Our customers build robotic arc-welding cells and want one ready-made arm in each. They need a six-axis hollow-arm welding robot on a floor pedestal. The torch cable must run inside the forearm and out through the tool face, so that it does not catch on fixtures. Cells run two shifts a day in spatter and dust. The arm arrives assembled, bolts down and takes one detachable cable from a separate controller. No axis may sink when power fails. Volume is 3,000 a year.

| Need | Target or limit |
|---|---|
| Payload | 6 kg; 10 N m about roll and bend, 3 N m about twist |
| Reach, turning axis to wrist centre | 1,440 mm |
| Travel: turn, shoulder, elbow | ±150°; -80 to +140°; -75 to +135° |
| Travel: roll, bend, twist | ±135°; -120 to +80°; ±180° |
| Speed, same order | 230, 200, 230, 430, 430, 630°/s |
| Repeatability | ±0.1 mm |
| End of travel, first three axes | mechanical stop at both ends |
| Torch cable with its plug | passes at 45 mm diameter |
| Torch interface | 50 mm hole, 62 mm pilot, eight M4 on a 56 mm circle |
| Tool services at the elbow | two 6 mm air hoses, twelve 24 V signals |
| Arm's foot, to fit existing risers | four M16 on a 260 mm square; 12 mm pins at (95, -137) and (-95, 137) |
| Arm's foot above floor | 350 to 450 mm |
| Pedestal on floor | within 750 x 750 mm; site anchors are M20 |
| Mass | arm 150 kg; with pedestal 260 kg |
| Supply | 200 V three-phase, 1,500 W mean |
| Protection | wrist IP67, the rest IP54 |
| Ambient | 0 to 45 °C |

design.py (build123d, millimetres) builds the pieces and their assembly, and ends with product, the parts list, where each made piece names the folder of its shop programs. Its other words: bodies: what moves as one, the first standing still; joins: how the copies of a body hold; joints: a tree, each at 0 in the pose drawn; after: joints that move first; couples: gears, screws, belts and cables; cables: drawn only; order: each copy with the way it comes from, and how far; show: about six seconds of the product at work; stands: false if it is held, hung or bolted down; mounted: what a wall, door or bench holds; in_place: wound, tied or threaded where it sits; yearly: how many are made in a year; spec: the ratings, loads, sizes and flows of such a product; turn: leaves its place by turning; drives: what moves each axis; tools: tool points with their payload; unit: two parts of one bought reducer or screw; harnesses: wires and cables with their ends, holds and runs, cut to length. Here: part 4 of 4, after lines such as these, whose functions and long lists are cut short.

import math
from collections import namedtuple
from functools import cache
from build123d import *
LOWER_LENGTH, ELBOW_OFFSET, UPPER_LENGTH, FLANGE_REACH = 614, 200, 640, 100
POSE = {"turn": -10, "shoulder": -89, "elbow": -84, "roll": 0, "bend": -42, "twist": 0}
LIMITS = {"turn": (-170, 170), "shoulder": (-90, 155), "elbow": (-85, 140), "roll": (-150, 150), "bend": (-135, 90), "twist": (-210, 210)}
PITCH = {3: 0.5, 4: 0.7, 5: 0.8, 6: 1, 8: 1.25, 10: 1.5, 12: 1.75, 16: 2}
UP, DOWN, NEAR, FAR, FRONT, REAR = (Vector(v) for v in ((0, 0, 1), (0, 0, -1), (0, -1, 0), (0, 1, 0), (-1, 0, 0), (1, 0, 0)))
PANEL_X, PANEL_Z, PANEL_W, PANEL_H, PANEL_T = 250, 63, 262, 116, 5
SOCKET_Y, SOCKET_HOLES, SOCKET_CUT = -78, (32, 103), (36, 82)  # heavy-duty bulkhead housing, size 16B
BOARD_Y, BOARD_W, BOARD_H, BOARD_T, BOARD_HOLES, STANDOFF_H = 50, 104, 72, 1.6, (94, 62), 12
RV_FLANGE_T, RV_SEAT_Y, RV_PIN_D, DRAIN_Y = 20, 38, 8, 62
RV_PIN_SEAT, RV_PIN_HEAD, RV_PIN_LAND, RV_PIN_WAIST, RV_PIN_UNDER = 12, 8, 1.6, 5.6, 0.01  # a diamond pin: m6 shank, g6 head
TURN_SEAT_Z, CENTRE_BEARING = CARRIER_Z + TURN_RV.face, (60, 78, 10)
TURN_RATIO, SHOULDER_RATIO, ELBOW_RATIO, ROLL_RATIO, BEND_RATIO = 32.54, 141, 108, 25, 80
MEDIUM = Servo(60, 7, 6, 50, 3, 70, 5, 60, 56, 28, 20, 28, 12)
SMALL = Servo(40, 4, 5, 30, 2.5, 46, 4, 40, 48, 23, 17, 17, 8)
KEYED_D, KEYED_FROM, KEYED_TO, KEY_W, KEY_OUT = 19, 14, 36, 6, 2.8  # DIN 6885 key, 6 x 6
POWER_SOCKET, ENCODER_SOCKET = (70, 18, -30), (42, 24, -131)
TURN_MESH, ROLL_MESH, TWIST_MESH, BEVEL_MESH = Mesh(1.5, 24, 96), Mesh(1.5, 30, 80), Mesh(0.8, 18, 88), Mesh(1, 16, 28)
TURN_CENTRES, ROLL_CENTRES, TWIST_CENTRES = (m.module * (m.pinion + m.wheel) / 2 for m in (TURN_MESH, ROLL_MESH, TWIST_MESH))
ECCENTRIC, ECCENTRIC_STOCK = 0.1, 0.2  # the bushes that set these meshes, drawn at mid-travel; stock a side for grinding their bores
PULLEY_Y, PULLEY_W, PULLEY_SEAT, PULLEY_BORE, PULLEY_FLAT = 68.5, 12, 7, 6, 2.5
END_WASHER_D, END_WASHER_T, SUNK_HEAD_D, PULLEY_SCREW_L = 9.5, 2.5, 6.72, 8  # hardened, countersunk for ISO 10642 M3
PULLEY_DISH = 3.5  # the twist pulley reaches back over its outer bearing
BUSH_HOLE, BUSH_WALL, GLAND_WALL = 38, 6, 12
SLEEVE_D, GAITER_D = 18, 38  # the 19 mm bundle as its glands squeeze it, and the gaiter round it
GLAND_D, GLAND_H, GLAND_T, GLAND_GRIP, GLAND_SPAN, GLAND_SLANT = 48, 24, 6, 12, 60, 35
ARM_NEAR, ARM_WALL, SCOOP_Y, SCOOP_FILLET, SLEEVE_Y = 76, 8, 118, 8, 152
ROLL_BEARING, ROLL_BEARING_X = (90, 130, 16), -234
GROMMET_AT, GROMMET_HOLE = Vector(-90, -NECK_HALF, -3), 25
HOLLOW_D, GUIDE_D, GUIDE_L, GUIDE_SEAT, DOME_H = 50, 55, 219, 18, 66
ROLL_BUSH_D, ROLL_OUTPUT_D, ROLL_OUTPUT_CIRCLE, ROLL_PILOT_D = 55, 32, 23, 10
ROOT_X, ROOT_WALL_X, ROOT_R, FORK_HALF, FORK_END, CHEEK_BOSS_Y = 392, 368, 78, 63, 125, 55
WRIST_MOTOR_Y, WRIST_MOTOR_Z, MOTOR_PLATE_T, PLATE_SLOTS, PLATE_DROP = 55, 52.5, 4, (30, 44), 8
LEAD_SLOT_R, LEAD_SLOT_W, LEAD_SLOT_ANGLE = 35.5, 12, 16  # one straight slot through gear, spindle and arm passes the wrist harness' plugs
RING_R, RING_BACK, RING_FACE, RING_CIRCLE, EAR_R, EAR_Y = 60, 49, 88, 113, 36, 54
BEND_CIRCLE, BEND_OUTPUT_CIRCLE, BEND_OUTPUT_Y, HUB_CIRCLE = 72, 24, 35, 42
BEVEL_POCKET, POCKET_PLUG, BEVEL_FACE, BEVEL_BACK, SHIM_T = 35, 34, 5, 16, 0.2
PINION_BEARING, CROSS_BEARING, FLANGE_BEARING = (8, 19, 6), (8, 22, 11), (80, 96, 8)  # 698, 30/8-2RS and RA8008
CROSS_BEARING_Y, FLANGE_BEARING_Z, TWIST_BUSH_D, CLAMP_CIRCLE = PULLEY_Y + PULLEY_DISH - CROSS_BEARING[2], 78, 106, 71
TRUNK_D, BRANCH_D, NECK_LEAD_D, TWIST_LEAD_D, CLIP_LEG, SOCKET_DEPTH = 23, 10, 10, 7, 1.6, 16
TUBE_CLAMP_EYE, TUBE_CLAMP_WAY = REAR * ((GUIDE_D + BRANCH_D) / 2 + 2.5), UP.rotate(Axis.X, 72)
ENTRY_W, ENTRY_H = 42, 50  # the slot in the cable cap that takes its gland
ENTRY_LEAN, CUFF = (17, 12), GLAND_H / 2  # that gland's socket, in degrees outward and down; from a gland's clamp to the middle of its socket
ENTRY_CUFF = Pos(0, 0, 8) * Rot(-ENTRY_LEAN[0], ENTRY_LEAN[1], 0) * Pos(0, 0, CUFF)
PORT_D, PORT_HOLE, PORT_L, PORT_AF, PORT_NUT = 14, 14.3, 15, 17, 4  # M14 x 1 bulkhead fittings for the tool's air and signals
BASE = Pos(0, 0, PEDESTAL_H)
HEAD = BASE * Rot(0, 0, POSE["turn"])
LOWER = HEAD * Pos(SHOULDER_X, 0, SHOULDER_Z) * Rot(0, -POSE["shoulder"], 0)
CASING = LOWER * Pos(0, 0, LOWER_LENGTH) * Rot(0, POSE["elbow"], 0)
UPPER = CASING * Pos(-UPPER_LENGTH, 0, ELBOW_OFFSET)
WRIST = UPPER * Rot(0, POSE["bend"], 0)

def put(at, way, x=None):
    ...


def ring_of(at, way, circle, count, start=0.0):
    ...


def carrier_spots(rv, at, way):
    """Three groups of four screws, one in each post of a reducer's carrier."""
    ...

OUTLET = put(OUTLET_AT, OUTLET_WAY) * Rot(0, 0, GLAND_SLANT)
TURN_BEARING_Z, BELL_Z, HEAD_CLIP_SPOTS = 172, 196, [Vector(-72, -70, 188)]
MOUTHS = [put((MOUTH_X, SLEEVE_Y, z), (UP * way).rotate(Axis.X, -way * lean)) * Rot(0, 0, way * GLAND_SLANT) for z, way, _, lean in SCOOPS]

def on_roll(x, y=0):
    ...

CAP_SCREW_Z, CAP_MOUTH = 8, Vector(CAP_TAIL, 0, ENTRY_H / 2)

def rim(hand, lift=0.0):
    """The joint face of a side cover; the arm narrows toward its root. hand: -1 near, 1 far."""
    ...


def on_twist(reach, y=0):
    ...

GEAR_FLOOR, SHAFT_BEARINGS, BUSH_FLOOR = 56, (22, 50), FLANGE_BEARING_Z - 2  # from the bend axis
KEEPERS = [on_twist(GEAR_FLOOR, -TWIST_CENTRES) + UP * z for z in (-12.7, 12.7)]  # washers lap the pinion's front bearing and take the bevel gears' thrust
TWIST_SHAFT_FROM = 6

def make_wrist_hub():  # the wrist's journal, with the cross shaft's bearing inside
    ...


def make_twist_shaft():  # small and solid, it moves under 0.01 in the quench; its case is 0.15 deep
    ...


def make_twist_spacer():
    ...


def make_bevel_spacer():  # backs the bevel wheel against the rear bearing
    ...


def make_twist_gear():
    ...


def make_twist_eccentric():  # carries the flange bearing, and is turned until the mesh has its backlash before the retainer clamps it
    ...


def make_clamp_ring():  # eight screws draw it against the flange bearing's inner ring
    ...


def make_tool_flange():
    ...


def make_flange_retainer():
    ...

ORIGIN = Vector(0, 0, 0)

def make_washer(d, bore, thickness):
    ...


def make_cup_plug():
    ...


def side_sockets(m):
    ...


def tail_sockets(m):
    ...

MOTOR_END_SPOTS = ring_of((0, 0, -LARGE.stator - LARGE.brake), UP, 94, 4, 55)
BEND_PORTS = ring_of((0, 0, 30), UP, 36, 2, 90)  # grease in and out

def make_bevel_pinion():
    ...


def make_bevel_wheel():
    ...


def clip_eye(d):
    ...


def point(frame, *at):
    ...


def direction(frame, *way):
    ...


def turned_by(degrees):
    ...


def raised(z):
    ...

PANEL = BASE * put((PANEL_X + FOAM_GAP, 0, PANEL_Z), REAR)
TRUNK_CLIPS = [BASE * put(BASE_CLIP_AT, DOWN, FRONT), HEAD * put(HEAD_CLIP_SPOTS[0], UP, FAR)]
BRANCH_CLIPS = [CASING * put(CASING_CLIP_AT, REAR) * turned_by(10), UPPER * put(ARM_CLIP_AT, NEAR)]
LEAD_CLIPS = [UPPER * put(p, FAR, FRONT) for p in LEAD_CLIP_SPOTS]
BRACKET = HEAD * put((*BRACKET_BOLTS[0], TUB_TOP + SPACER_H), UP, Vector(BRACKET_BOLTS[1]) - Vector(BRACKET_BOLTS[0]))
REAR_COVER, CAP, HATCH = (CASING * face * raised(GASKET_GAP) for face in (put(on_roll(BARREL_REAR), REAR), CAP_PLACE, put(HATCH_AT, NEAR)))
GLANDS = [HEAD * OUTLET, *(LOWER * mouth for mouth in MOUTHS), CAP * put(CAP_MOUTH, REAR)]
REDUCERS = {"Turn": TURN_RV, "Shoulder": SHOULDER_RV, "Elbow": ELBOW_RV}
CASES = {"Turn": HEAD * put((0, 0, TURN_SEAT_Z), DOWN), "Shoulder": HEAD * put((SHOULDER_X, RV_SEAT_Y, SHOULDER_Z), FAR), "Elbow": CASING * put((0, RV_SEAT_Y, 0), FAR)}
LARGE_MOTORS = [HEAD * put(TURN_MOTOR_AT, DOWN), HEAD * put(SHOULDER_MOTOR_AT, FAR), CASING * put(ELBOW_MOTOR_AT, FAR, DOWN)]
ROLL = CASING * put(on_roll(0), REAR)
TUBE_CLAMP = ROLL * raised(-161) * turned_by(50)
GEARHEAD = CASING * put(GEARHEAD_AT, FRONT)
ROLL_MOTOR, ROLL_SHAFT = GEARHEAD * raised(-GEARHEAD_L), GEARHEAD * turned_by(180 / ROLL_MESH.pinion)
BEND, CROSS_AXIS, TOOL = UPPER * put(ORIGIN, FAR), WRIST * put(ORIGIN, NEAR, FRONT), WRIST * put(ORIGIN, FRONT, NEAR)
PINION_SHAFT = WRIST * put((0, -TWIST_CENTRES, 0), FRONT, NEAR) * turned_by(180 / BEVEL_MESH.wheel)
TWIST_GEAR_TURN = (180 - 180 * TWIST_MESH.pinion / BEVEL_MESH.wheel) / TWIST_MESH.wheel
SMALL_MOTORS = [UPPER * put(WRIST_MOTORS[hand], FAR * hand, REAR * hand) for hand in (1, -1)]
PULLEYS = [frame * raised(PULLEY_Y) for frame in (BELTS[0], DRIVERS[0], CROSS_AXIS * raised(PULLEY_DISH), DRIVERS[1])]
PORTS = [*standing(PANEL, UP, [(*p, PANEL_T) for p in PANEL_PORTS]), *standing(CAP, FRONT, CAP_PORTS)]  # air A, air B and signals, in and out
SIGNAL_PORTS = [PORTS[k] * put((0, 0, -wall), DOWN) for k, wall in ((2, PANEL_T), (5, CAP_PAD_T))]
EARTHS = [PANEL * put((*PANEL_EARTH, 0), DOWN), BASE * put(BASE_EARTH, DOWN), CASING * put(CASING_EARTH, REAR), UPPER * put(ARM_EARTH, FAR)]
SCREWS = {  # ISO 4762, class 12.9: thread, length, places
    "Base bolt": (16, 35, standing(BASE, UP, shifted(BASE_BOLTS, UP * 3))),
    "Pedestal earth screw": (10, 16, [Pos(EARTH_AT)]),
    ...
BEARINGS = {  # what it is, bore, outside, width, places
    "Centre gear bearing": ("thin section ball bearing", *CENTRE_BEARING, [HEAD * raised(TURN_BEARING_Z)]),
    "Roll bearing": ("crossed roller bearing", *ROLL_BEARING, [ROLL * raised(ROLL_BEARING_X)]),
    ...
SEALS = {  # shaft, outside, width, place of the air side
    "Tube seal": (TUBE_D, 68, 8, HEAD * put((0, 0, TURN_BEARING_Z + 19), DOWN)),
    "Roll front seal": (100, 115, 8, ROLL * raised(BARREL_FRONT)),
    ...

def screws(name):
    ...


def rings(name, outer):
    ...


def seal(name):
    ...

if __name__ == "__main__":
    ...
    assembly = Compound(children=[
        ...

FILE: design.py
        CROSS_AXIS * raised(HOLLOW_D / 2) * make_cup_plug(),  # Pocket plug-1
        CROSS_AXIS * raised(EAR_Y - 2) * make_wrist_hub(),  # Wrist hub-1
        CROSS_AXIS * raised(TWIST_CENTRES) * make_bevel_pinion(),  # Bevel pinion-1
        PINION_SHAFT * make_bevel_wheel(),  # Bevel wheel-1
        PINION_SHAFT * raised(TWIST_SHAFT_FROM) * make_twist_shaft(),  # Twist shaft-1
        PINION_SHAFT * raised(SHAFT_BEARINGS[0] + PINION_BEARING[2]) * make_twist_spacer(),  # Twist spacer-1
        PINION_SHAFT * raised(BEVEL_BACK) * make_bevel_spacer(),  # Bevel spacer-1
        *[frame * raised(z - SHIM_T) * make_washer(11.5, 8.1, SHIM_T) for frame, z in ((PINION_SHAFT, SHAFT_BEARINGS[0]), (CROSS_AXIS, CROSS_BEARING_Y))],  # Bevel shim
        *[WRIST * put(p, FRONT) * make_washer(9, 3.2, 0.8) for p in KEEPERS],  # Keeper washer
        WRIST * put(on_twist(BUSH_FLOOR) + DOWN * ECCENTRIC, FRONT, UP) * make_twist_eccentric(),  # Twist eccentric-1
        TOOL * raised(GEAR_FLOOR + 2) * turned_by(TWIST_GEAR_TURN) * make_twist_gear(),  # Twist gear-1
        TOOL * raised(FLANGE_BEARING_Z - 6) * make_clamp_ring(),  # Clamp ring-1
        TOOL * raised(FLANGE_REACH - 50) * make_tool_flange(),  # Tool flange-1
        TOOL * raised(RING_FACE - 2) * make_flange_retainer(),  # Flange retainer-1
        *rings("Centre gear bearing", True),  # Centre gear bearing outer
        *rings("Centre gear bearing", False),  # Centre gear bearing inner
        *rings("Roll bearing", True),  # Roll bearing outer
        *rings("Roll bearing", False),  # Roll bearing inner
        *rings("Support bearing", True),  # Support bearing outer
        *rings("Support bearing", False),  # Support bearing inner
        *rings("Cross shaft bearing", True),  # Cross shaft bearing outer
        *rings("Cross shaft bearing", False),  # Cross shaft bearing inner
        *rings("Pinion bearing", True),  # Pinion bearing outer
        *rings("Pinion bearing", False),  # Pinion bearing inner
        *rings("Flange bearing", True),  # Flange bearing outer
        *rings("Flange bearing", False),  # Flange bearing inner
        seal("Tube seal"),  # Tube seal-1
        seal("Roll front seal"),  # Roll front seal-1
        seal("Roll rear seal"),  # Roll rear seal-1
        seal("Guide seal"),  # Guide seal-1
        seal("Flange front seal"),  # Flange front seal-1
        seal("Flange rear seal"),  # Flange rear seal-1
        *screws("Base bolt"),  # Base bolt
        *screws("Pedestal earth screw"),  # Pedestal earth screw
        *screws("Panel screw"),  # Panel screw
        *screws("Socket screw"),  # Socket screw
        *screws("Earth screw"),  # Earth screw
        *screws("Board screw"),  # Board screw
        *screws("Clip screw"),  # Clip screw
        *screws("Gland screw"),  # Gland screw
        *screws("Motor end screw"),  # Motor end screw
        *screws("Cable tube screw"),  # Cable tube screw
        *screws("Turn case screw"),  # Turn case screw
        *screws("Shoulder case screw"),  # Shoulder case screw
        *screws("Elbow case screw"),  # Elbow case screw
        *screws("Turn carrier screw"),  # Turn carrier screw
        *screws("Shoulder carrier screw"),  # Shoulder carrier screw
        *screws("Elbow carrier screw"),  # Elbow carrier screw
        *screws("Large motor screw"),  # Large motor screw
        *screws("Turn pinion screw"),  # Turn pinion screw
        *screws("Input gear screw"),  # Input gear screw
        *screws("Grease plug"),  # Grease plug
        *screws("Head cover screw"),  # Head cover screw
        *screws("Bracket screw"),  # Bracket screw
        *screws("Mark screw"),  # Mark screw
        *screws("Lug screw"),  # Lug screw
        *screws("Drain plug"),  # Drain plug
        *screws("Bonding screw"),  # Bonding screw
        *screws("Hatch screw"),  # Hatch screw
        *screws("Cap screw"),  # Cap screw
        *screws("Rear cover screw"),  # Rear cover screw
        *screws("Roll retainer screw"),  # Roll retainer screw
        *screws("Spindle screw"),  # Spindle screw
        *screws("Gearhead screw"),  # Gearhead screw
        *screws("Roll pinion screw"),  # Roll pinion screw
        *screws("Small motor screw"),  # Small motor screw
        *screws("Motor plate screw"),  # Motor plate screw
        *screws("Bend case screw"),  # Bend case screw
        *screws("Bend output screw"),  # Bend output screw
        *screws("Wrist hub screw"),  # Wrist hub screw
        *screws("Keeper screw"),  # Keeper screw
        *screws("Clamp screw"),  # Clamp screw
        *screws("Flange retainer screw"),  # Flange retainer screw
        *screws("Side cover screw"),  # Side cover screw
    ])


# ======== Harness
# Supply, all from the controller's cabinet through the base socket; its stop buttons open the drives' contactors, and the brakes fall:
#   200 V three-phase from one inverter channel a motor: S, L and U 6.9 A, R 1.6 A, B and T 0.9 A, each with its earth wire to the connector plate;
#     each channel has a current limit of its own, which keeps its axis to the peak under "drives" when speeding up and in a stall:
#     S 15.6 A (1200 N m), L 17.9 A (1500), U 9.6 A (612), R 4 A (90), B 2.1 A (43), T 1.3 A (16); U's lasting current is held to 3.8 A, its reducer's 245 N m
#   24 V from one brake output a motor: 0.5 A for S, L and U, 0.3 A for R, B and T
#   5 V, 0.1 A and RS-485 for each encoder, as two twisted pairs in a screen whose drain wire has a contact at both ends
#   3.6 V from the battery board to each encoder, through diodes and a resistor that holds a short to 35 mA
#   twelve 24 V signal wires and two air hoses for the tool, from the connector plate to the cable cap
#   earth wires to the connector plate, the base, the elbow casing and the upper arm
# Both harnesses are finished and tested on the board; they meet in two plug pairs under the cable cap.

MOTORS = dict(zip("SLURBT", [*LARGE_MOTORS, ROLL_MOTOR, *SMALL_MOTORS]))
AXIS_NUMBER = {axis: k for k, axis in enumerate(MOTORS, 1)}


def plug(copy, by, frame, at, out, **more):
    return {"on": copy, "by": by, "at": point(frame, at), "out": direction(frame, out), **more}


def hold(frame, at, along, **more):
    return {"at": point(frame, at), "along": direction(frame, along), **more}


def led(frame, *spots):
    return [point(frame, p) for p in spots]


def earth_ring(screw, frame, out):
    return plug(screw, "ring M5", frame, UP, out, row=direction(frame, UP))


def motor_plugs(copy, axis, spots, out, row):
    return {f"{axis} {name}": plug(copy, by, MOTORS[axis], at, out, row=direction(MOTORS[axis], row))
            for name, by, at in zip(("power", "encoder"), ("Micro-Fit 2x3", "Nano-Fit 2x4"), spots)}


def plug_pair(other, out):
    return {f"wrist {name}": {"by": by, "at": point(CAP, 1, 4, z), "out": direction(CAP, out), "row": direction(CAP, FAR), "body": "casing",
                              "mates": f"{other}.wrist {name}", "after": "Tube clamp-1"}
            for name, by, z in (("power", "Micro-Fit 2x7", 4), ("encoders", "Nano-Fit 2x7", 15))}


def power_wires(axis, start, pins, end, first=0):
    """Three phases, the brake and earth."""
    size, amps, brake_amps = ("1.5 mm2 flex 600 V", 6.9, 0.5) if axis in "SLU" else (SMALL_POWER, 1.6 if axis == "R" else 0.9, 0.3)
    leads = [*((f"M{phase}{AXIS_NUMBER[axis]}", f"{size} {colour}", amps) for phase, colour in zip("UVW", ("red", "white", "blue"))),
             *((f"{net}{AXIS_NUMBER[axis]}", "AWG24 PTFE flex black", brake_amps) for net in ("BA", "BB")), ("PE", f"{size} green-yellow")]
    return [[net, f"{start}.{pin}", f"{end}.{first + k}", *wire] for k, (pin, (net, *wire)) in enumerate(zip(pins, leads), 1)]


def battery_wires(start, pin, end, first=0):
    return [[net, f"{start}.{pin + k}", f"{end}.{first + 6 + k}", f"AWG26 {colour} PTFE flex", 0.01] for k, (net, colour) in enumerate((("BAT+", "orange"), ("BAT-", "grey")))]


def encoder_cable(axis, start, pins, end, first=0):
    nets = (("5V", "red"), ("0V", "black"), ("D+", "blue"), ("D-", "white"), ("SCREEN", "grey"))
    return {"kind": "2x2x0.14 screened PTFE robot cable", "d": 3.7, "from": start, "to": end,
            "cores": [[f"PG{AXIS_NUMBER[axis]} {net}", str(pin), str(first + k), colour, 0.1] for k, (pin, (net, colour)) in enumerate(zip(pins, nets), 1)]}


SMALL_POWER = "0.75 mm2 PTFE flex"
ENDS = {
    "socket": plug("Connector plate-1", "heavy-duty", PANEL, (SOCKET_Y, 0, PANEL_T - SOCKET_DEPTH), DOWN, drawn="Base socket-1", amps=10, mm2=1.5),
    "earth": earth_ring("Earth screw-1", EARTHS[0], NEAR),
    "base earth": earth_ring("Bonding screw-1", EARTHS[1], REAR),
    "casing earth": earth_ring("Bonding screw-2", EARTHS[2], (1, 0.3, 0)),
    "battery": {"board": "Battery board-1", "ref": "J1"},
    **{f"{axis} {name}": plug(f"Large motor {part}-{k}", by, MOTORS[axis], at, FAR) for k, axis in enumerate("SLU", 1)
       for name, part, by, at in (("power", "stator", "M17 6", POWER_SOCKET), ("encoder", "encoder", "M12 8", ENCODER_SOCKET))},
    **motor_plugs("Roll motor stator-1", "R", side_sockets(MEDIUM), REAR, FAR),
    **plug_pair("Wrist", REAR),
    **{f"air {k}": plug(f"Air port-{k}", "fitting", PORTS[place], DOWN * PORT_L, DOWN) for k, place in enumerate((0, 1, 3, 4), 1)},
    **{f"signals {k}": plug(on, "M12 12", frame, UP * PORT_NUT, UP, drawn=f"Signal port-{k}")
       for k, (frame, on) in enumerate(zip(SIGNAL_PORTS, ("Connector plate-1", "Cable cap-1")), 1)},
}
GLAND_HOLDS = [*((name, f"Gaiter gland-{k}", raised(GLAND_GRIP / 2), raised(GLAND_GRIP / 2 + CUFF)) for k, name in enumerate(("outlet", "arm in", "arm out"), 1)),
               ("cap", "Entry gland-1", raised(-BUSH_WALL / 2), ENTRY_CUFF)]
HOLDS = {
    **{name: hold(frame, clip_eye(TRUNK_D), REAR, by=f"Harness clip-{k}") for k, (name, frame) in enumerate(zip(("base", "head"), TRUNK_CLIPS), 1)},
    **{name + part: hold(frame * place, ORIGIN, UP, by=copy, after=copy) for (name, copy, *places), frame in zip(GLAND_HOLDS, GLANDS) for part, place in zip(("", " cuff"), places)},
    "neck": hold(CASING, GROMMET_AT + FAR * BUSH_WALL / 2, NEAR, by="Motor lead grommet-1", after="Motor lead grommet-1"),
    "box fork": hold(BASE, (135, 0, 26), FRONT),
    "head fork": hold(HEAD, (-52, -46, 202), FAR),
    "S fork": hold(HEAD, (40, -56, 280), (1, 0.4, 0.2)),
    "L fork": hold(HEAD, (-90, -105, 290), UP),
    "cap fork": hold(CAP, (50, 0, CAP_MOUTH.Z), FRONT),
    "U fork": hold(CASING, GROMMET_AT + NEAR * 20, NEAR),
}
# The trunk's wires lie loose and greased in their sleeve. They rise along the turn axis for 350 mm, which takes its twist, and arch back down to their clamp.
TRUNK_ARCH = [(0, 0, 280), (-1, -3, 350), (-22, -55, 400), (-46, -112, 350), (-51, -125, 270), (-52, -110, 215)]
SLEEVED = [
    ["socket", 200, "box fork", 31, "base", 815, *led(BASE, (45, 0, 27), (3, 0, 62), (0, 0, 130), (0, 0, 200)), *led(HEAD, *TRUNK_ARCH), "head",
     24, "head fork", 215, *led(HEAD, (-53, 30, 202), (-60, 82, 202), (-75, 109, 226)), "outlet", CUFF, "outlet cuff"],
    ["arm in cuff", CUFF, "arm in", 252, "arm out", CUFF, "arm out cuff"], ["cap cuff", 23, "cap"],
    ["battery", 240, "box fork"], ["signals 1", 205, "box fork"],
    ["head fork", 170, *led(HEAD, (-48, -22, 222), (-34, -42, 246), (-5, -66, 262)), "S fork", 130, *led(HEAD, (85, -40, 262), (98, -12, 236)), "S power"],
    ["S fork", 105, *led(HEAD, (62, -8, 318)), "S encoder"],
    ["head fork", 150, *led(HEAD, (-60, -24, 222), (-80, -60, 250)), "L fork", 115, "L power"], ["L fork", 120, "L encoder"],
    ["cap fork", 380, *led(CASING, (-160, 136, 172), (-170, 112, 162), (-160, 60, 152), (-150, 15, 115), (-128, -5, 55), (-97, -22, 6)), "neck", 23, "U fork",
     135, *led(CASING, (-112, -105, -35), (-104, -84, -66)), "U power"],
    ["U fork", 145, *led(CASING, (-102, -135, -20), (-92, -172, -38)), "U encoder"],
]
GAITER = f"grey sleeve {GAITER_D}"  # closed, of silicone-coated glass cloth, against weld spatter and touch; drawn without its loose folds
RUNS = [
    *({"via": via, "cover": "sleeve"} for via in SLEEVED),
    {"via": ["outlet cuff", 490, *led(HEAD, (-140, 150, 340), (-175, 155, 435), (-95, 155, 480), (10, 152, 422)), "arm in cuff"], "cover": GAITER},
    {"via": ["arm out cuff", 405, *led(LOWER, (35, SLEEVE_Y + 55, 585), (-35, SLEEVE_Y + 55, 580)), "cap cuff"], "cover": GAITER},
    *([end, length, "box fork"] for end, length in (("earth", 220), ("air 1", 170), ("air 2", 175))),  # slack to swing the plate out and change a cell
    ["base earth", 110, *led(BASE, (150, -40, 32), (166, -18, 28)), "box fork"],
    ["cap", 19, "cap fork"], *(["cap fork", 105, *led(CAP, (5, y, 34)), end] for end, y in (("air 3", -20), ("air 4", 20), ("signals 2", 0))),
    ["cap fork", 105, *led(CASING, (-146, 154, 188), (-132, 150, 200)), "R power"], ["cap fork", 170, *led(CASING, (-148, 158, 192), (-135, 155, 208)), "R encoder"],
    ["cap fork", 135, *led(CASING, (-143, 128, 168), (-135, 100, 160), (-115, 80, 158)), "casing earth"],
    ["cap fork", 48, "wrist power"], ["cap fork", 44, "wrist encoders"],
]
WRIST_ENDS = {
    **plug_pair("Arm", FRONT),
    **motor_plugs("Wrist motor encoder-1", "B", tail_sockets(SMALL), REAR, FAR),
    **motor_plugs("Wrist motor encoder-2", "T", tail_sockets(SMALL), REAR, FAR),
    "arm earth": earth_ring("Bonding screw-3", EARTHS[3], (-0.5, 1, 0)),
}
WRIST_HOLDS = {
    **{name: hold(frame, clip_eye(BRANCH_D), REAR, by=f"Branch clip-{k}") for k, (name, frame) in enumerate(zip(("barrel", "root"), BRANCH_CLIPS), 1)},
    "tube": hold(TUBE_CLAMP, TUBE_CLAMP_EYE, TUBE_CLAMP_WAY, by="Tube clamp-1"),
    "pair fork": hold(CAP, (-36, -14, 2), (-0.1, -0.8, -0.6)),
    **{name: hold(frame, clip_eye(TWIST_LEAD_D), REAR, by=f"Lead clip-{k}") for k, (name, frame) in enumerate(zip(("trough", "cheek"), LEAD_CLIPS), 1)},
    "wrist fork": hold(UPPER, (337, 0, LEAD_SLOT_R + 2), FRONT),
    "T fork": hold(LEAD_CLIPS[1], clip_eye(TWIST_LEAD_D) + REAR * 14, REAR),
}
# Three loose turns round the guide tube take up the roll as a clock spring does; from the tube's clamp onward the harness turns with all that surrounds it.
COIL_R, COIL_PITCH = 39, 20
COIL = [on_roll(-102 - COIL_PITCH * angle / 360) + (UP * COIL_R).rotate(Axis.X, angle) for angle in range(45, 1000, 45)]
WRIST_RUNS = [
    ["wrist power", 38, "pair fork"], ["wrist encoders", 40, "pair fork"],
    {"via": ["pair fork", 145, *led(CASING, (-152, 105, 241), (-112, 68, 243)), "barrel", 745, *led(CASING, *COIL), "tube",
             142, *led(CASING, (-182, 1, 234), (-215, 0, 234), (-255, 0, 236)), "root", 13, "wrist fork"], "cover": "sleeve"},
    ["wrist fork", 60, "B power"], ["wrist fork", 55, "B encoder"],
    {"via": ["wrist fork", 205, *led(UPPER, (320, 16, 38), (330, 40, 32), (326, 58, 16)), "trough", 113, "cheek", 14, "T fork"], "cover": "sleeve"},
    ["T fork", 95, *led(UPPER, (160, 40, 50)), "T power"], ["T fork", 75, *led(UPPER, (160, 40, 40)), "T encoder"],
    ["wrist fork", 72, *led(UPPER, (310, 14, 39), (312, 34, 42)), "arm earth"],
]

# The socket's contacts lie in groups, so that earths and screens stand between the phases and the encoders
PHASE_PIN, EARTH_PIN, BOND_PIN, BRAKE_PIN, SCREEN_PIN, ENCODER_PIN = 1, 19, 25, 29, 43, 49
WIRES = [*(["PE", f"socket.{BOND_PIN + k}", end, f"{size} green-yellow"] for k, (end, size) in enumerate(
             (("earth.1", "1.5 mm2 flex"), ("base earth.1", "1.5 mm2 flex"), ("casing earth.1", "1.5 mm2 PTFE flex"), ("wrist power.13", SMALL_POWER)))),
         *([f"TOOL{pin}", f"signals 1.{pin}", f"signals 2.{pin}", "AWG24 violet PTFE flex", 0.5] for pin in range(1, 13))]
CABLES = [{"kind": "grey PU hose 6x4", "d": 6, "from": f"air {k}", "to": f"air {k + 2}"} for k in (1, 2)]
WRIST_WIRES, WRIST_CABLES = [["PE", "wrist power.13", "arm earth.1", f"{SMALL_POWER} green-yellow"]], []
for k, axis in enumerate(MOTORS):
    power, encoder = (f"{axis} power", 0), (f"{axis} encoder", 0)
    if axis in "BT":
        j = "BT".index(axis)
        WRIST_WIRES += power_wires(axis, "wrist power", range(6 * j + 1, 6 * j + 7), *power) + battery_wires("wrist encoders", 7 * j + 6, *encoder)
        WRIST_CABLES += [encoder_cable(axis, "wrist encoders", range(7 * j + 1, 7 * j + 6), *encoder)]
        power, encoder = ("wrist power", 6 * j), ("wrist encoders", 7 * j)
    WIRES += power_wires(axis, "socket", [*(PHASE_PIN + 3 * k + i for i in range(3)), BRAKE_PIN + 2 * k, BRAKE_PIN + 2 * k + 1, EARTH_PIN + k], *power)
    WIRES += battery_wires("battery", 2 * k + 1, *encoder)
    CABLES += [encoder_cable(axis, "socket", [*(ENCODER_PIN + 4 * k + i for i in range(4)), SCREEN_PIN + k], *encoder)]


# ======== The product

def one(*names):
    return [f"{name}-1" for name in names]


def some(name, first=1, last=None):
    return [f"{name}-{k}" for k in range(first, (last or len(SCREWS[name][2])) + 1)]


def every(*names):
    return [copy for name in names for copy in some(name)]


def motor(kind, k, parts=("stator", "brake", "encoder")):
    return [f"{kind} motor {part}-{k}" for part in parts]


def whole_motor(kind, k):
    return motor(kind, k) + [f"{kind} motor rotor-{k}"]


def bearing(name, k=1):
    return [f"{name} outer-{k}", f"{name} inner-{k}"]


def made(name, material, finish):
    return {name: {"folder": name.lower().replace(" ", "_"), "material": material, "finish": finish}}


def bought(what, grams, finish="steel", material="steel", **more):
    return {"bought": what, "grams": grams, "finish": finish, "material": material, **more}


def threads(spots, d, depth, into=DOWN):
    return [{"male": False, "d": d, "pitch": PITCH[d], "from": list(Vector(p)), "to": list(Vector(p) + into * depth)} for p in spots]


def fine_thread(male, end):
    return [{"male": male, "d": PORT_D, "pitch": 1, "from": [0, 0, 0], "to": [0, 0, end]}]


def step(copies, frame, way, travel=150):
    return {"put": [copies] if isinstance(copies, str) else copies, "from": direction(frame, way), "travel": travel}


def in_turn(copies, frame, way, travel=150):
    return [step(copy, frame, way, travel) for copy in copies]


def by_path(copies, frame, *moves):
    return {"put": copies, "path": [list(Vector(direction(frame, m)) * Vector(m).length) for m in moves]}


def group(name, first, *steps):
    return {"group": name, "steps": [{"put": first}, *steps]}


def hinge(name, on, moves, frame, way=UP):
    joint = {"name": name, "type": "hinge", "on": on, "moves": moves, "at": point(frame, ORIGIN), "axis": direction(frame, way)}
    return {**joint, "range": [end - POSE[name] for end in LIMITS[name]]} if name in LIMITS else joint


def reducer_steps(name):
    parts = ["case", "carrier", "discs", *["bearing outer", "bearing inner"] * (name == "Turn")]
    return [group(f"{name} reducer", one(*(f"{name} reducer {part}" for part in parts)), step(f"{name} O-ring-1", CASES[name], DOWN, 40)),
            step(f"@{name} reducer", CASES[name], UP), step(every(f"{name} case screw"), CASES[name], UP)]


def large_motor_steps(k, fittings):
    frame = LARGE_MOTORS[k - 1]
    return [group(f"large motor {k}", whole_motor("Large", k), step(some("Motor end screw", 4 * k - 3, 4 * k), frame, DOWN), *in_turn(fittings, frame, UP)),
            step(f"@large motor {k}", frame, DOWN, 450), step(some("Large motor screw", 4 * k - 3, 4 * k), frame, DOWN, 450)]


def wrist_motor_steps(k):
    frame = SMALL_MOTORS[k - 1]
    return [group(f"wrist motor {k}", whole_motor("Wrist", k), step(f"Motor plate-{k}", frame, UP), step(some("Small motor screw", 2 * k - 1, 2 * k), frame, UP)),
            step(f"@wrist motor {k}", frame, UP), step(some("Motor plate screw", 2 * k - 1, 2 * k), frame, UP)]


BLUE, PEDESTAL_BLUE, YELLOW, BLACK = "#4a86dc paint", "#0a78bc paint", "#f0a014 paint", "black paint"
# The foundry delivers the A356 castings solution-treated and aged to T6
# 42CrMo4 is bought quenched and tempered to 32 HRC, so no quench follows the hobbing of roll gear, roll pinion and twist gear, and they stay round.
# They are then gas-nitrided at 510 C, which hardens the flanks over the tough core
CAST, STEEL, GEAR_STEEL, SHAFT_STEEL, LIGHT_BAR, NBR = "aluminium A356", "mild steel S235", "case-hardening steel 16MnCr5", "alloy steel 42CrMo4", "aluminium 6061-T6", "rubber NBR"
SCREW_FINISHES = {**dict.fromkeys(("Head cover screw", "Hatch screw", "Cap screw", "Rear cover screw", "Flange retainer screw", "Shoulder carrier screw", "Elbow carrier screw"), BLUE),
                  **dict.fromkeys(("Side cover screw", "Mark screw", "Lug screw", "Large motor screw", "Motor end screw", "Panel screw", "Earth screw", "Bonding screw", "Gland screw"), "zinc steel")}
LARGE_SERVO = "AC servo motor 200 V 1 kW, 4.8 N m, 5500 rpm at most, 130 flange, with shaft seal, 24 V spring brake of 12 N m and absolute encoder"
ROLL_SERVO = "AC servo motor 200 V 200 W, 0.64 N m, 6000 rpm at most, with 24 V spring brake, absolute encoder and flange-output planetary gearbox 25 to 1, backlash under 1 arcmin"
SMALL_SERVO = "AC servo motor 200 V 100 W, 0.32 N m, 6000 rpm at most, 40 flange, with 24 V spring brake and absolute encoder"
CYCLOIDS = {"Turn": ("hollow cycloidal reducer, size 50, 490 N m, 32.54 to 1, with centre gear", (5200, 5800, 2400)),
            "Shoulder": ("cycloidal reducer, size 60, 600 N m, 141 to 1, with input gear", (3000, 3700, 1900)),
            "Elbow": ("cycloidal reducer, size 25, 245 N m, 108 to 1, with input gear", (1500, 1600, 700))}

STRAIN_WAVE = "strain wave reducer, flat unit 17 with crossed roller bearing, 80 to 1, 22 N m"
PULLEY_COPIES = ["Bend pulley-1", "Bend pulley-2", "Twist pulley-1", "Twist motor pulley-1"]
PULLEY_SHAFTS = ["Bend wave generator-1", "Wrist motor rotor-1", "Bevel pinion-1", "Wrist motor rotor-2"]
PULLEY_SETS = [[copy, f"Pulley washer-{k}", f"Pulley screw-{k}"] for k, copy in enumerate(PULLEY_COPIES, 1)]
PULLEY_TIP = PULLEY_Y + PULLEY_SEAT - 0.3

product = {
    "name": "Six-axis hollow-arm welding robot, 1440 mm reach, on a pedestal",
    "yearly": 3000,
    "pieces": {
        **made("Floor plate", STEEL, PEDESTAL_BLUE), **made("Column", STEEL, PEDESTAL_BLUE), **made("Top plate", STEEL, PEDESTAL_BLUE),
        **made("Base", "cast iron", BLUE), **made("Connector plate", STEEL, "zinc steel"), **made("Connector gasket", "foam", "black rubber"),
        **made("Battery board", "FR4", "green plastic"), **made("Cable tube", "steel C45", "blackened steel"), **made("Bell mouth", "PA6", "black plastic"),
        **made("Turn pad", NBR, "black rubber"), **made("Stop pad", NBR, "black rubber"), **made("Mark plate", STEEL, "zinc steel"),
        **made("Turning head", CAST, BLUE), **made("Head cover", CAST, BLUE), **made("Turn pinion", GEAR_STEEL, "steel"),
        **made("Stop pin", "structural steel S355", BLUE), **made("Shipping bracket", STEEL, YELLOW), **made("Bracket spacer", LIGHT_BAR, BLUE),
        **made("Lower arm", CAST, BLUE),
        **made("Elbow casing", CAST, BLUE), **made("Hatch", "aluminium 5052-H32", BLUE), **made("Cable cap", CAST, BLUE), **made("Rear cover", CAST, BLUE),
        **made("Guide tube", "stainless steel 304", "stainless steel"), **made("Roll pinion", SHAFT_STEEL, "steel"), **made("Roll gear", SHAFT_STEEL, "steel"),
        **made("Hatch gasket", NBR, "black rubber"), **made("Cap gasket", NBR, "black rubber"), **made("Rear gasket", NBR, "black rubber"),
        **made("Roll eccentric", "steel C45", "steel"), **made("Roll spindle", SHAFT_STEEL, "steel"), **made("Roll retainer", LIGHT_BAR, "aluminium"),
        **made("Upper arm", CAST, BLUE), **made("Left cover", "aluminium A380", BLUE), **made("Right cover", "aluminium A380", BLUE),
        **made("Side gasket", NBR, "black rubber"), **made("Motor plate", STEEL, "zinc steel"),
        **made("Wrist body", CAST, BLUE), **made("Wrist hub", "steel C45", "steel"), **made("Twist shaft", GEAR_STEEL, "steel"),
        **made("Twist spacer", "free-cutting steel 11SMnPb30", "steel"), **made("Bevel spacer", "free-cutting steel 11SMnPb30", "steel"),
        **made("Twist gear", SHAFT_STEEL, "steel"), **made("Twist eccentric", "steel C45", "steel"), **made("Clamp ring", "steel C45", "steel"),
        **made("Tool flange", SHAFT_STEEL, "yellow zinc steel"), **made("Flange retainer", LIGHT_BAR, BLUE),
        "Large motor stator": bought(LARGE_SERVO, 3700, BLACK), "Large motor brake": bought(LARGE_SERVO, 1400, BLACK, threads=threads(MOTOR_END_SPOTS, 4, 12, UP)),
        "Large motor encoder": bought(LARGE_SERVO, 120, "black plastic", "PBT-GF30"),
        "Large motor rotor": bought(LARGE_SERVO, 1600, threads=threads([(0, 0, KEYED_TO)], 6, 15)),
        "Roll motor stator": bought(ROLL_SERVO, 650, BLACK), "Roll motor brake": bought(ROLL_SERVO, 420, BLACK),
        "Roll motor encoder": bought(ROLL_SERVO, 70, "black plastic", "PBT-GF30"), "Roll motor rotor": bought(ROLL_SERVO, 260),
        "Roll gearhead case": bought(ROLL_SERVO, 520),
        "Roll gearhead carrier": bought(ROLL_SERVO, 330, threads=threads(ring_of((0, 0, 7), UP, ROLL_OUTPUT_CIRCLE, 6), 5, 11)),
        "Wrist motor stator": bought(SMALL_SERVO, 330, BLACK, threads=threads(ring_of(ORIGIN, UP, SMALL.circle, 2, 45), SMALL.bolt, 7)),
        "Wrist motor brake": bought(SMALL_SERVO, 220, BLACK), "Wrist motor encoder": bought(SMALL_SERVO, 35, "black plastic", "PBT-GF30"),
        "Wrist motor rotor": bought(SMALL_SERVO, 95, threads=threads([(0, 0, PULLEY_TIP - WRIST_MOTOR_Y)], 3, 6.5)),
        **{f"{name} reducer case": bought(what, grams[0]) for name, (what, grams) in CYCLOIDS.items()},
        **{f"{name} reducer carrier": bought(CYCLOIDS[name][0], CYCLOIDS[name][1][1], threads=threads(carrier_spots(rv, (0, 0, rv.face), UP), rv.screw, 18))
           for name, rv in REDUCERS.items()},
        **{f"{name} reducer discs": bought(what, grams[2]) for name, (what, grams) in CYCLOIDS.items()},
        **{f"{name} O-ring": bought(f"O-ring {rv.body - 4} x 2, NBR", 2, "black rubber", NBR) for name, rv in REDUCERS.items()},
        "Turn reducer bearing outer": bought(CYCLOIDS["Turn"][0], 65), "Turn reducer bearing inner": bought(CYCLOIDS["Turn"][0], 40),
        "Centre gear": bought(CYCLOIDS["Turn"][0], 2100), "Shoulder input gear": bought(CYCLOIDS["Shoulder"][0], 220), "Elbow input gear": bought(CYCLOIDS["Elbow"][0], 280),
        "Bend reducer case": bought(STRAIN_WAVE, 340, threads=threads(BEND_PORTS, 6, 5)),
        "Bend flexspline": bought(STRAIN_WAVE, 140, threads=threads(ring_of(ORIGIN, UP, BEND_OUTPUT_CIRCLE, 6), 5, 9, UP)),
        "Bend wave generator": bought(STRAIN_WAVE, 70, threads=threads([(0, 0, PULLEY_TIP - BEND_OUTPUT_Y)], 3, 6.5)),
        # a gear cutter makes the bevel pair to drawing; it is no stock part
        "Bevel pinion": bought("bevel pinion shaft, module 1, 16 teeth, hardened and lapped", 16, threads=threads([(0, 0, PULLEY_TIP + PULLEY_DISH - TWIST_CENTRES)], 3, 6.5)),
        "Bevel wheel": bought("bevel gear, module 1, 28 teeth, D bore 6 H6, teeth hardened and lapped", 20),
        "Flush plug": {"bought": "ISO4026 M6x6", "finish": BLUE},
        "Bevel shim": bought("shim ring 8 x 11.5, chosen from 0.1 to 0.3 thick to close the bevel gears' play", 0.1),
        "Pocket plug": bought(f"cup plug DIN 443, {POCKET_PLUG} mm", 10, "zinc steel"),
        "Base pin": bought("dowel pin ISO 8734, 12 x 30", 27), "Cover pin": bought("dowel pin ISO 8734, 4 x 16", 1.6),
        "Carrier pin": bought(f"diamond locating pin, hardened and ground, shank {RV_PIN_D} m6 x {RV_PIN_SEAT}, head {RV_PIN_D} g6 x {RV_PIN_HEAD}", 6.5),
        "Shoulder washer": {"bought": "ISO7089 M8", "finish": BLUE}, "Elbow washer": {"bought": "ISO7089 M6", "finish": BLUE},
        "Bend pulley": bought("timing pulley HTD 3M, 24 teeth, 9 mm belt, D bore 6", 11, "aluminium", LIGHT_BAR),
        "Twist pulley": bought("timing pulley HTD 3M, 72 teeth, 9 mm belt, D bore 6", 50, "aluminium", LIGHT_BAR),
        "Twist motor pulley": bought("timing pulley HTD 3M, 16 teeth, 9 mm belt, D bore 6", 4, "aluminium", LIGHT_BAR),
        "Bend belt": bought("timing belt HTD 3M, 9 wide, endless, 612 long", 12, "black rubber", "rubber", flexible=True),
        "Twist belt": bought("timing belt HTD 3M, 9 wide, endless, 588 long", 12, "black rubber", "rubber", flexible=True),
        **{f"{name} {ring}": bought(f"{what} {bore} x {d} x {width}", round(share * (d * d - bore * bore) * width / 190, 1), "ground steel", "bearing steel")
           for name, (what, bore, d, width, _) in BEARINGS.items() for ring, share in (("outer", 0.62), ("inner", 0.38))},
        # the thin seals of roll and flange are a seal maker's sizes for robots, outside DIN 3760
        **{name: bought(f"rotary shaft seal {shaft} x {d} x {width}, type A, nbr", round((d * d - shaft * shaft) * width / 600), "black rubber", NBR)
           for name, (shaft, d, width, _) in SEALS.items()},
        **{name: {"bought": f"ISO4762 M{d}x{length}", "finish": SCREW_FINISHES.get(name, "blackened steel")} for name, (d, length, _) in SCREWS.items()},
        "Base washer": {"bought": "ISO7089 M16"}, "Earth lock washer": bought("serrated lock washer DIN 6798 A, M5", 0.4, "zinc steel"),
        "Pulley washer": bought(f"shaft end washer {END_WASHER_D} x {END_WASHER_T}, countersunk for M3, hardened", 1.1, "blackened steel"),
        "Pulley screw": {"bought": f"ISO10642 M3x{PULLEY_SCREW_L}", "finish": "blackened steel"},
        "Standoff": {"bought": f"STANDOFF M3x{STANDOFF_H}"},  # self-clinching; its flush hexagon head is left out
        "Keeper washer": bought("large washer ISO 7093, M3, 9 x 3.2 x 0.8", 0.3), "Gasket washer": {"bought": "ISO7089 M5"},
        "Turn pinion washer": bought("shaft end washer 22 x 6.6 x 2.5", 7),
        "Grease nipple": bought("cone-head lubricating nipple, M6 x 1", 3, "zinc steel", threads=[{"male": True, "d": 6, "pitch": 1, "from": [0, 0, 0], "to": [0, 0, -5.5]}]),
        # the insert is drawn as a block
        "Base socket": bought("heavy-duty multipole panel socket, size 16B, 72 crimp contacts, 250 V 10 A", 240, "grey paint", "aluminium"),
        "Harness clip": bought(f"cushioned loop clamp for a {TRUNK_D} mm bundle, M5", 9, "zinc steel"),
        "Branch clip": bought(f"cushioned loop clamp for a {BRANCH_D} mm bundle, M5", 5, "zinc steel"),
        "Tube clamp": bought(f"swivel double clamp, {GUIDE_D} mm tube to {BRANCH_D} mm bundle", 3, "black plastic", "PA6"),
        "Lead clip": bought(f"cushioned loop clamp for a {TWIST_LEAD_D} mm bundle, M5", 4, "zinc steel"),
        "Air port": bought("bulkhead push-in union for 6 mm hose, M14 x 1", 16, "chrome", "brass", threads=fine_thread(True, -PORT_L)),
        "Signal port": bought("M12 rear-mounting panel socket, 12 poles, 30 V 1.5 A, M14 x 1 body", 18, "chrome", "brass", threads=fine_thread(True, -PORT_L)),
        "Port nut": bought("bulkhead lock nut M14 x 1", 3, "chrome", "brass", threads=fine_thread(False, PORT_NUT)),
        # the glands' halves, rubber clamping inserts and face seals are drawn as one
        "Gaiter gland": bought(f"split flange gland for a {GAITER_D} mm gaiter, with clamping strain relief for a {SLEEVE_D} mm bundle", 45, "grey plastic", "PA6-GF30"),
        "Entry gland": bought(f"split slide-in gland for a {GAITER_D} mm gaiter, with clamping strain relief for a {SLEEVE_D} mm bundle, slot {ENTRY_W} x {ENTRY_H}", 60, "grey plastic", "PA6-GF30"),
        "Motor lead grommet": bought(f"split rubber grommet, bore {NECK_LEAD_D}, hole {GROMMET_HOLE}, wall {BUSH_WALL}", 6, "black rubber", NBR),
    },
    "bodies": {  # the reducers' discs ride with their carriers and the belts with the upper arm, though they orbit and run
        "base": one("Floor plate", "Base"),
        "head": [*one("Turning head", "Stop pin", "Head cover", "Shipping bracket", "Turn reducer case", "Shoulder reducer case", "Turn O-ring", "Shoulder O-ring", "Tube seal",
                      "Centre gear bearing outer", "Gaiter gland", "Grease plug"), *some("Bracket spacer", 1, 2), *some("Grease nipple", 1, 2), "Harness clip-2", "Clip screw-2",
                 *some("Gland screw", 1, 2), "Bell mouth-2", *some("Stop pad", 1, 2), *motor("Large", 1), *motor("Large", 2), *some("Large motor screw", 1, 8),
                 *some("Motor end screw", 1, 8), *every("Turn case screw", "Shoulder case screw", "Head cover screw", "Bracket screw", "Lug screw")],
        "lower arm": [*one("Lower arm", "Shoulder reducer carrier", "Shoulder reducer discs", "Elbow reducer carrier", "Elbow reducer discs"), *some("Carrier pin", 1, 2),
                      *some("Mark plate", 2, 3), *some("Mark screw", 3), *some("Gaiter gland", 2, 3), *some("Gland screw", 3), "Grease plug-2", "Grease nipple-3",
                      *some("Shoulder washer", 1, 12), *some("Elbow washer", 1, 12), *every("Shoulder carrier screw", "Elbow carrier screw")],
        "casing": [*one("Elbow casing", "Elbow reducer case", "Elbow O-ring", "Hatch", "Hatch gasket", "Motor lead grommet", "Cable cap", "Cap gasket", "Entry gland",
                        "Rear cover", "Rear gasket", "Guide seal", "Roll gearhead case", "Roll eccentric", "Roll retainer", "Roll bearing outer",
                        "Roll front seal", "Roll rear seal", "Flush plug"), "Bonding screw-2", "Earth lock washer-3", *some("Stop pad", 3, 4), "Grease nipple-4", "Grease plug-3",
                   "Branch clip-1", "Clip screw-3", *some("Cover pin", 1, 2), *some("Air port", 3, 4), "Signal port-2", *some("Port nut", 4, 6), *motor("Large", 3), *motor("Roll", 1),
                   *some("Large motor screw", 9), *some("Motor end screw", 9), *every("Elbow case screw", "Hatch screw", "Cap screw", "Rear cover screw", "Roll retainer screw", "Gearhead screw")],
        "upper arm": [*one("Upper arm", "Left cover", "Right cover", "Guide tube", "Tube clamp", "Roll spindle", "Roll gear", "Roll bearing inner", "Bend reducer case", "Support bearing outer",
                           "Bend belt", "Twist belt"), *some("Side gasket", 1, 2), *some("Motor plate", 1, 2), *motor("Wrist", 1), *motor("Wrist", 2), "Branch clip-2", "Clip screw-4",
                      *some("Lead clip", 1, 2), *some("Clip screw", 5), *some("Flush plug", 3, 4), "Earth lock washer-4", "Bonding screw-3",
                      *every("Spindle screw", "Small motor screw", "Motor plate screw", "Bend case screw", "Side cover screw")],
        "wrist": [*one("Wrist body", "Wrist hub", "Pocket plug", "Bend flexspline", "Support bearing inner", "Cross shaft bearing outer", "Twist eccentric", "Flange bearing outer",
                       "Flange retainer", "Flange front seal", "Flange rear seal"), *some("Pinion bearing outer", 1, 2), *some("Keeper washer", 1, 2), "Grease nipple-5", "Flush plug-2",
                  *every("Bend output screw", "Wrist hub screw", "Keeper screw", "Flange retainer screw")],
        "flange": [*one("Tool flange", "Twist gear", "Clamp ring", "Flange bearing inner"), *every("Clamp screw")],
        "centre gear": one("Centre gear", "Centre gear bearing inner", "Turn reducer bearing inner"),
        "turn rotor": one("Large motor rotor", "Turn pinion", "Turn pinion washer", "Turn pinion screw"),
        "shoulder rotor": ["Large motor rotor-2", "Shoulder input gear-1", "Input gear screw-1"],
        "elbow rotor": ["Large motor rotor-3", "Elbow input gear-1", "Input gear screw-2"],
        "roll pinion": [*one("Roll gearhead carrier", "Roll pinion"), *every("Roll pinion screw")],
        "roll rotor": one("Roll motor rotor"),
        "wave generator": ["Bend wave generator-1", *PULLEY_SETS[0]],
        "bend rotor": ["Wrist motor rotor-1", *PULLEY_SETS[1]],
        "pinion shaft": [*one("Twist shaft", "Twist spacer", "Bevel spacer", "Bevel shim", "Bevel wheel"), *some("Pinion bearing inner", 1, 2)],
        "cross shaft": ["Bevel pinion-1", "Bevel shim-2", "Cross shaft bearing inner-1", *PULLEY_SETS[2]],
        "twist rotor": ["Wrist motor rotor-2", *PULLEY_SETS[3]],
    },
    "joins": [
        ["Column-1", "Floor plate-1", "weld"], ["Top plate-1", "Column-1", "weld"],  # MAG fillets all round
        *([copy, f"{piece}-1", "glue"] for copies, piece in (
            (one("Bell mouth"), "Cable tube"), (some("Turn pad", 1, 2), "Base"),
            (["Bell mouth-2", *some("Stop pad", 1, 2)], "Turning head"), ([*some("Stop pad", 3, 4), "Roll eccentric-1"], "Elbow casing")) for copy in copies),
        # Threadlocker on the screws that spin. All other screws get it too, and the machined faces round the grease rooms get liquid sealant
        *([screw, shaft, "glue"] for screw, shaft in zip(
            [*every("Turn pinion screw", "Input gear screw"), *some("Pulley screw", 1, 4)], [*some("Large motor rotor", 1, 3), *PULLEY_SHAFTS])),
        *([pulley, shaft, "glue"] for pulley, shaft in zip(PULLEY_COPIES, PULLEY_SHAFTS)),  # retaining compound fills the play of the D bores
        *([copy, f"{piece}-1", "press"] for name, count, piece in (
            ("Standoff", 4, "Connector plate"), ("Base pin", 2, "Top plate"), ("Carrier pin", 2, "Lower arm"), ("Cover pin", 2, "Elbow casing"),
            ("Pinion bearing inner", 2, "Twist shaft")) for copy in some(name, 1, count)),
        *([*one(a, b), "press"] for a, b in (
            ("Twist gear", "Tool flange"), ("Tube seal", "Turning head"), ("Roll front seal", "Roll retainer"), ("Roll rear seal", "Elbow casing"),
            ("Flange front seal", "Flange retainer"), ("Flange rear seal", "Wrist body"),
            ("Centre gear bearing inner", "Centre gear"), ("Support bearing outer", "Upper arm"), ("Support bearing inner", "Wrist hub"),
            ("Cross shaft bearing outer", "Wrist hub"), ("Pocket plug", "Wrist body"), ("Guide seal", "Rear cover"), ("Guide tube", "Upper arm"),
            ("Stop pin", "Turning head"), ("Bevel wheel", "Twist shaft"), ("Roll bearing inner", "Roll gear"), ("Roll pinion", "Roll gearhead carrier"))),
        ["Motor lead grommet-1", "Elbow casing-1", "snap"], ["Tube clamp-1", "Guide tube-1", "clamp"],
    ],
    "joints": [
        hinge("turn", "base", "head", HEAD * raised(TURN_SEAT_Z)),
        hinge("shoulder", "head", "lower arm", CASES["Shoulder"], DOWN),
        hinge("elbow", "lower arm", "casing", CASES["Elbow"]),
        hinge("roll", "casing", "upper arm", ROLL * raised(ROLL_BEARING_X + 8)),
        hinge("bend", "upper arm", "wrist", BEND),
        hinge("twist", "wrist", "flange", TOOL * raised(RING_FACE - 4)),
        hinge("centre gear", "head", "centre gear", HEAD * raised(TURN_BEARING_Z)),
        hinge("turn rotor", "head", "turn rotor", LARGE_MOTORS[0], DOWN),
        hinge("shoulder rotor", "head", "shoulder rotor", LARGE_MOTORS[1], DOWN),
        hinge("elbow rotor", "casing", "elbow rotor", LARGE_MOTORS[2]),
        hinge("roll pinion", "casing", "roll pinion", GEARHEAD, DOWN),
        hinge("roll rotor", "casing", "roll rotor", ROLL_MOTOR, DOWN),
        hinge("wave generator", "upper arm", "wave generator", BEND * raised(FORK_HALF)),
        hinge("bend rotor", "upper arm", "bend rotor", SMALL_MOTORS[0]),
        hinge("pinion shaft", "wrist", "pinion shaft", PINION_SHAFT * raised(SHAFT_BEARINGS[1])),
        hinge("cross shaft", "wrist", "cross shaft", CROSS_AXIS * raised(FORK_HALF)),
        hinge("twist rotor", "upper arm", "twist rotor", SMALL_MOTORS[1]),
    ],
    "couples": [
        {"follows": "centre gear", "drive": "turn", "ratio": -TURN_RATIO, "between": one("Centre gear", "Turn reducer discs"), "unit": True},
        {"follows": "turn rotor", "drive": "centre gear", "ratio": -TURN_MESH.wheel / TURN_MESH.pinion, "between": one("Turn pinion", "Centre gear")},
        {"follows": "shoulder rotor", "drive": "shoulder", "ratio": SHOULDER_RATIO, "between": one("Shoulder input gear", "Shoulder reducer discs"), "unit": True},
        {"follows": "elbow rotor", "drive": "elbow", "ratio": -ELBOW_RATIO, "between": one("Elbow input gear", "Elbow reducer discs"), "unit": True},
        {"follows": "roll pinion", "drive": "roll", "ratio": -ROLL_MESH.wheel / ROLL_MESH.pinion, "between": one("Roll pinion", "Roll gear")},
        {"follows": "roll rotor", "drive": "roll pinion", "ratio": ROLL_RATIO, "between": one("Roll motor rotor", "Roll gearhead carrier"), "unit": True},
        {"follows": "wave generator", "drive": "bend", "ratio": -BEND_RATIO, "between": one("Bend wave generator", "Bend flexspline"), "unit": True},
        {"follows": "bend rotor", "drive": "wave generator", "between": ["Bend pulley-2", "Bend pulley-1"], "belt": "Bend belt-1"},
        {"follows": "pinion shaft", "drive": "twist", "ratio": -TWIST_MESH.wheel / TWIST_MESH.pinion, "between": one("Twist shaft", "Twist gear")},
        {"follows": "cross shaft", "drive": "pinion shaft", "ratio": -BEVEL_MESH.wheel / BEVEL_MESH.pinion, "between": one("Bevel pinion", "Bevel wheel")},
        {"follows": "twist rotor", "drive": "cross shaft", "between": one("Twist motor pulley", "Twist pulley"), "belt": "Twist belt-1"},
    ],
    "drives": [  # the lesser of motor torque x ratio x efficiency and what the reducer, or at the twist the bevel pair, bears; the current limits keep to it
        {"joint": "turn", "by": motor("Large", 1, ("stator", "rotor")), "rated": 480, "peak": 1200, "speed": 230, "brake": True},
        {"joint": "shoulder", "by": motor("Large", 2, ("stator", "rotor")), "rated": 570, "peak": 1500, "speed": 200, "brake": True},
        {"joint": "elbow", "by": motor("Large", 3, ("stator", "rotor")), "rated": 245, "peak": 612, "speed": 230, "brake": True},
        {"joint": "roll", "by": motor("Roll", 1, ("stator", "rotor")), "rated": 36, "peak": 90, "speed": 430, "brake": True},
        {"joint": "bend", "by": motor("Wrist", 1, ("stator", "rotor")), "rated": 18, "peak": 43, "speed": 430, "brake": True},
        {"joint": "twist", "by": motor("Wrist", 2, ("stator", "rotor")), "rated": 8, "peak": 16, "speed": 630, "brake": True, "with": "bend"},
    ],
    "tools": [{"on": "Tool flange-1", "at": point(TOOL, 0, 0, FLANGE_REACH), "payload_kg": 6}],
    "order": [  # the head stands still here and base and pedestal come to it from below; the shop works on it upturned, and hoists the arm on to the pedestal
        {"put": one("Turning head")},
        # the centre gear stands on the press' table and takes its bearing by the inner ring; the outer ring then slides into the head by hand
        group("centre gear", one("Centre gear"), step(bearing("Centre gear bearing"), HEAD, UP)),
        *in_turn(["Stop pin-1", "Tube seal-1", "@centre gear"], HEAD, DOWN),
        *reducer_steps("Turn"),
        group("base", one("Base"), *in_turn([[*some("Turn pad", 1, 2), "Mark plate-1"], some("Mark screw", 1, 2)], BASE, UP), step("Drain plug-1", BASE, FAR)),
        *in_turn(["@base", every("Turn carrier screw"), "Cable tube-1", every("Cable tube screw"), "Bell mouth-1", ["Harness clip-1", "Earth lock washer-2"],
                  ["Clip screw-1", "Bonding screw-1"]], BASE, DOWN, 220),
        step(["Bell mouth-2", *every("Lug screw")], HEAD, UP, 450), step(some("Stop pad", 1, 2), HEAD, FAR),
        *large_motor_steps(1, one("Turn pinion", "Turn pinion washer", "Turn pinion screw")),
        *in_turn([["Harness clip-2", "Grease nipple-1", "Grease plug-1"], "Clip screw-2"], HEAD, UP, 450),
        *reducer_steps("Shoulder"),
        group("lower arm", one("Lower arm"), *in_turn([[*some("Carrier pin", 1, 2), *some("Mark plate", 2, 3)], some("Mark screw", 3)], LOWER, NEAR)),
        *in_turn(["@lower arm", some("Shoulder washer", 1, 12), [*every("Shoulder carrier screw"), "Grease plug-2", "Grease nipple-3"]], LOWER, FAR),
        *large_motor_steps(2, one("Shoulder input gear", "Input gear screw")),
        step("Grease nipple-2", HEAD, NEAR, 200),
        group("casing", one("Elbow casing"), *reducer_steps("Elbow"), step(some("Stop pad", 3, 4), CASING, FAR), step("Flush plug-1", CASING, UP),
              *in_turn([["Roll rear seal-1", "Grease nipple-4"], "Roll gear-1", bearing("Roll bearing"), "Roll spindle-1", "Roll retainer-1", every("Roll retainer screw"),
                        "Roll front seal-1"], CASING, FRONT),
              group("roll motor", [*whole_motor("Roll", 1), *one("Roll gearhead case", "Roll gearhead carrier")],
                    *in_turn(["Roll pinion-1", every("Roll pinion screw")], GEARHEAD, UP)),
              *in_turn(["Roll eccentric-1", "@roll motor", [*every("Gearhead screw"), *some("Cover pin", 1, 2), "Grease plug-3", "Branch clip-1", "Earth lock washer-3"],
                        ["Clip screw-3", "Bonding screw-2"]], CASING, REAR, 320)),
        step("@casing", CASING, NEAR, 300), *in_turn([some("Elbow washer", 1, 12), every("Elbow carrier screw"), "Cap gasket-1"], LOWER, FAR),
        *large_motor_steps(3, ["Elbow input gear-1", "Input gear screw-2"]),
        # the arm harness is drawn in from the base, plugs first, and the split gaiters and their glands are closed round it
        *(by_path(copies, frame, Plane(place).z_dir * 45, FAR * 120) for k, (frame, place) in enumerate(zip((HEAD, LOWER, LOWER), (OUTLET, *MOUTHS)), 1)
          for copies in ([f"Gaiter gland-{k}"], some("Gland screw", 2 * k - 1, 2 * k))),
        step("Motor lead grommet-1", CASING, NEAR, 200),
        group("upper arm", one("Upper arm"), step("Guide tube-1", UPPER, REAR), step("Wrist body-1", UPPER, FRONT),
              *in_turn([one("Bend reducer case", "Bend flexspline", "Bend wave generator"), [*every("Bend case screw"), *some("Flush plug", 3, 4)]], UPPER, FAR),
              *in_turn([every("Bend output screw"), "Pocket plug-1", "Bevel wheel-1"], WRIST, NEAR),
              group("pinion shaft", one("Twist shaft"),
                    *in_turn([bearing("Pinion bearing"), "Twist spacer-1", bearing("Pinion bearing", 2), "Bevel shim-1", "Bevel spacer-1"], WRIST, REAR)),
              # the shaft is pressed into the bevel wheel, which lies on an anvil in its pocket; a drift through the grease port drives it out again
              *in_turn(["@pinion shaft", some("Keeper washer", 1, 2), every("Keeper screw"), "Flange rear seal-1", "Twist eccentric-1"], WRIST, FRONT),
              step("Grease nipple-5", WRIST, REAR), by_path(["Flush plug-2"], WRIST, REAR * 20, DOWN * 100),
              group("flange", one("Tool flange"), *in_turn([bearing("Flange bearing"), "Clamp ring-1"], WRIST, REAR), step(every("Clamp screw"), WRIST, FRONT),
                    step("Twist gear-1", WRIST, REAR)),
              *in_turn(["@flange", "Flange retainer-1", every("Flange retainer screw"), "Flange front seal-1"], WRIST, FRONT),
              group("cross shaft", one("Wrist hub"), *in_turn([bearing("Cross shaft bearing"), "Bevel shim-2", "Bevel pinion-1", bearing("Support bearing")], WRIST, FAR)),
              *in_turn(["@cross shaft", every("Wrist hub screw")], WRIST, NEAR),
              *wrist_motor_steps(1), *wrist_motor_steps(2), *in_turn(["Branch clip-2", "Clip screw-4"], UPPER, NEAR),
              *in_turn([["Earth lock washer-4", *some("Lead clip", 1, 2)], ["Bonding screw-3", *some("Clip screw", 5)]], UPPER, FAR),
              *(s for copies, frame in zip(PULLEY_SETS, PULLEYS) for s in in_turn(copies, frame, UP)),
              {"put": one("Bend belt", "Twist belt"), "in_place": "wound"}),  # endless: each goes on with its motor's pulley and is tensioned in the slots
        step("@upper arm", CASING, FRONT, 260), *in_turn([every("Spindle screw"), ["Tube clamp-1", "Rear gasket-1"]], CASING, REAR, 350),
        group("rear cover", one("Rear cover"), step("Guide seal-1", CASING, FRONT, 100)),
        *in_turn(["@rear cover", every("Rear cover screw")], CASING, REAR, 380),
        group("cable cap", one("Cable cap"), step(some("Air port", 3, 4), CAP, FRONT),
              *(by_path([copy], CAP, REAR * 18, DOWN * 70) for copy in (*some("Port nut", 4, 5), "Signal port-2")), step("Port nut-6", CAP, FRONT)),
        *in_turn(["Entry gland-1", "@cable cap", every("Cap screw")], CASING, FAR),
        *in_turn(["Hatch gasket-1", "Hatch-1", every("Hatch screw")], CASING, NEAR),
        *(s for k, (hand, cover) in enumerate(((-1, "Left cover-1"), (1, "Right cover-1")), 1)
          for s in in_turn([f"Side gasket-{k}", cover, some("Side cover screw", 12 * k - 11, 12 * k)], UPPER, rim(hand).z_dir)),
        group("connector plate", one("Connector plate"), step("Signal port-1", PANEL, DOWN),
              *in_turn([some("Standoff", 1, 4), ["Base socket-1", *some("Air port", 1, 2), "Port nut-3"], every("Socket screw")], PANEL, UP),
              *in_turn([some("Port nut", 1, 2), "Battery board-1", every("Board screw"), "Earth lock washer-1", "Earth screw-1"], PANEL, DOWN)),
        *in_turn(["Connector gasket-1", some("Gasket washer", 1, 6), "@connector plate", every("Panel screw")], PANEL, UP),
        by_path(one("Head cover"), HEAD, UP * 25, NEAR * 400), by_path(every("Head cover screw"), HEAD, UP * 55, NEAR * 400),
        by_path(some("Bracket spacer", 1, 2), HEAD, UP * 45, NEAR * 400), by_path(one("Shipping bracket"), BRACKET, UP * 2, FRONT * 100, UP * 19, FRONT * 450),
        step("Bracket screw-1", HEAD, UP, 600), by_path(["Bracket screw-2"], HEAD, UP * 44, REAR * 200),
        group("pedestal", one("Floor plate"), *in_turn([*one("Column", "Top plate", "Pedestal earth screw"), some("Base pin", 1, 2)], BASE, UP, 420)),
        step("@pedestal", BASE, DOWN),
        *(by_path(some(name, k, k + 1), BASE, UP * 45, way * 200) for name in ("Base washer", "Base bolt") for k, way in ((1, NEAR), (3, FAR))),
    ],
    "harnesses": [{"name": "Arm", "after": "Large motor screw-9", "ends": ENDS, "holds": HOLDS, "runs": RUNS, "wires": WIRES, "cables": CABLES},
                  {"name": "Wrist", "after": "Tube clamp-1", "ends": WRIST_ENDS, "holds": WRIST_HOLDS, "runs": WRIST_RUNS, "wires": WRIST_WIRES, "cables": WRIST_CABLES}],
    "show": [
        {"move": {"shoulder": 90, "elbow": 85, "bend": 0}, "seconds": 1.6},
        {"move": {"turn": -30, "shoulder": 130, "elbow": 95, "roll": 35, "bend": -15, "twist": -110}, "seconds": 1.2},
        {"move": {"turn": 55, "roll": -35, "twist": 110}, "seconds": 2.2, "steady": True},
        {"move": {"turn": 10, "shoulder": 70, "elbow": 70, "roll": 0, "bend": 42, "twist": 0}, "seconds": 1.2},
    ],
    "stands": False,
    "mounted": one("Floor plate"),  # at work, eight M20 anchors of the site hold it
    "spec": {"grams": 233000,  # 130 kg of arm, and 103 kg of pedestal as drawn
             "volts": 200, "watts": 1500},
}
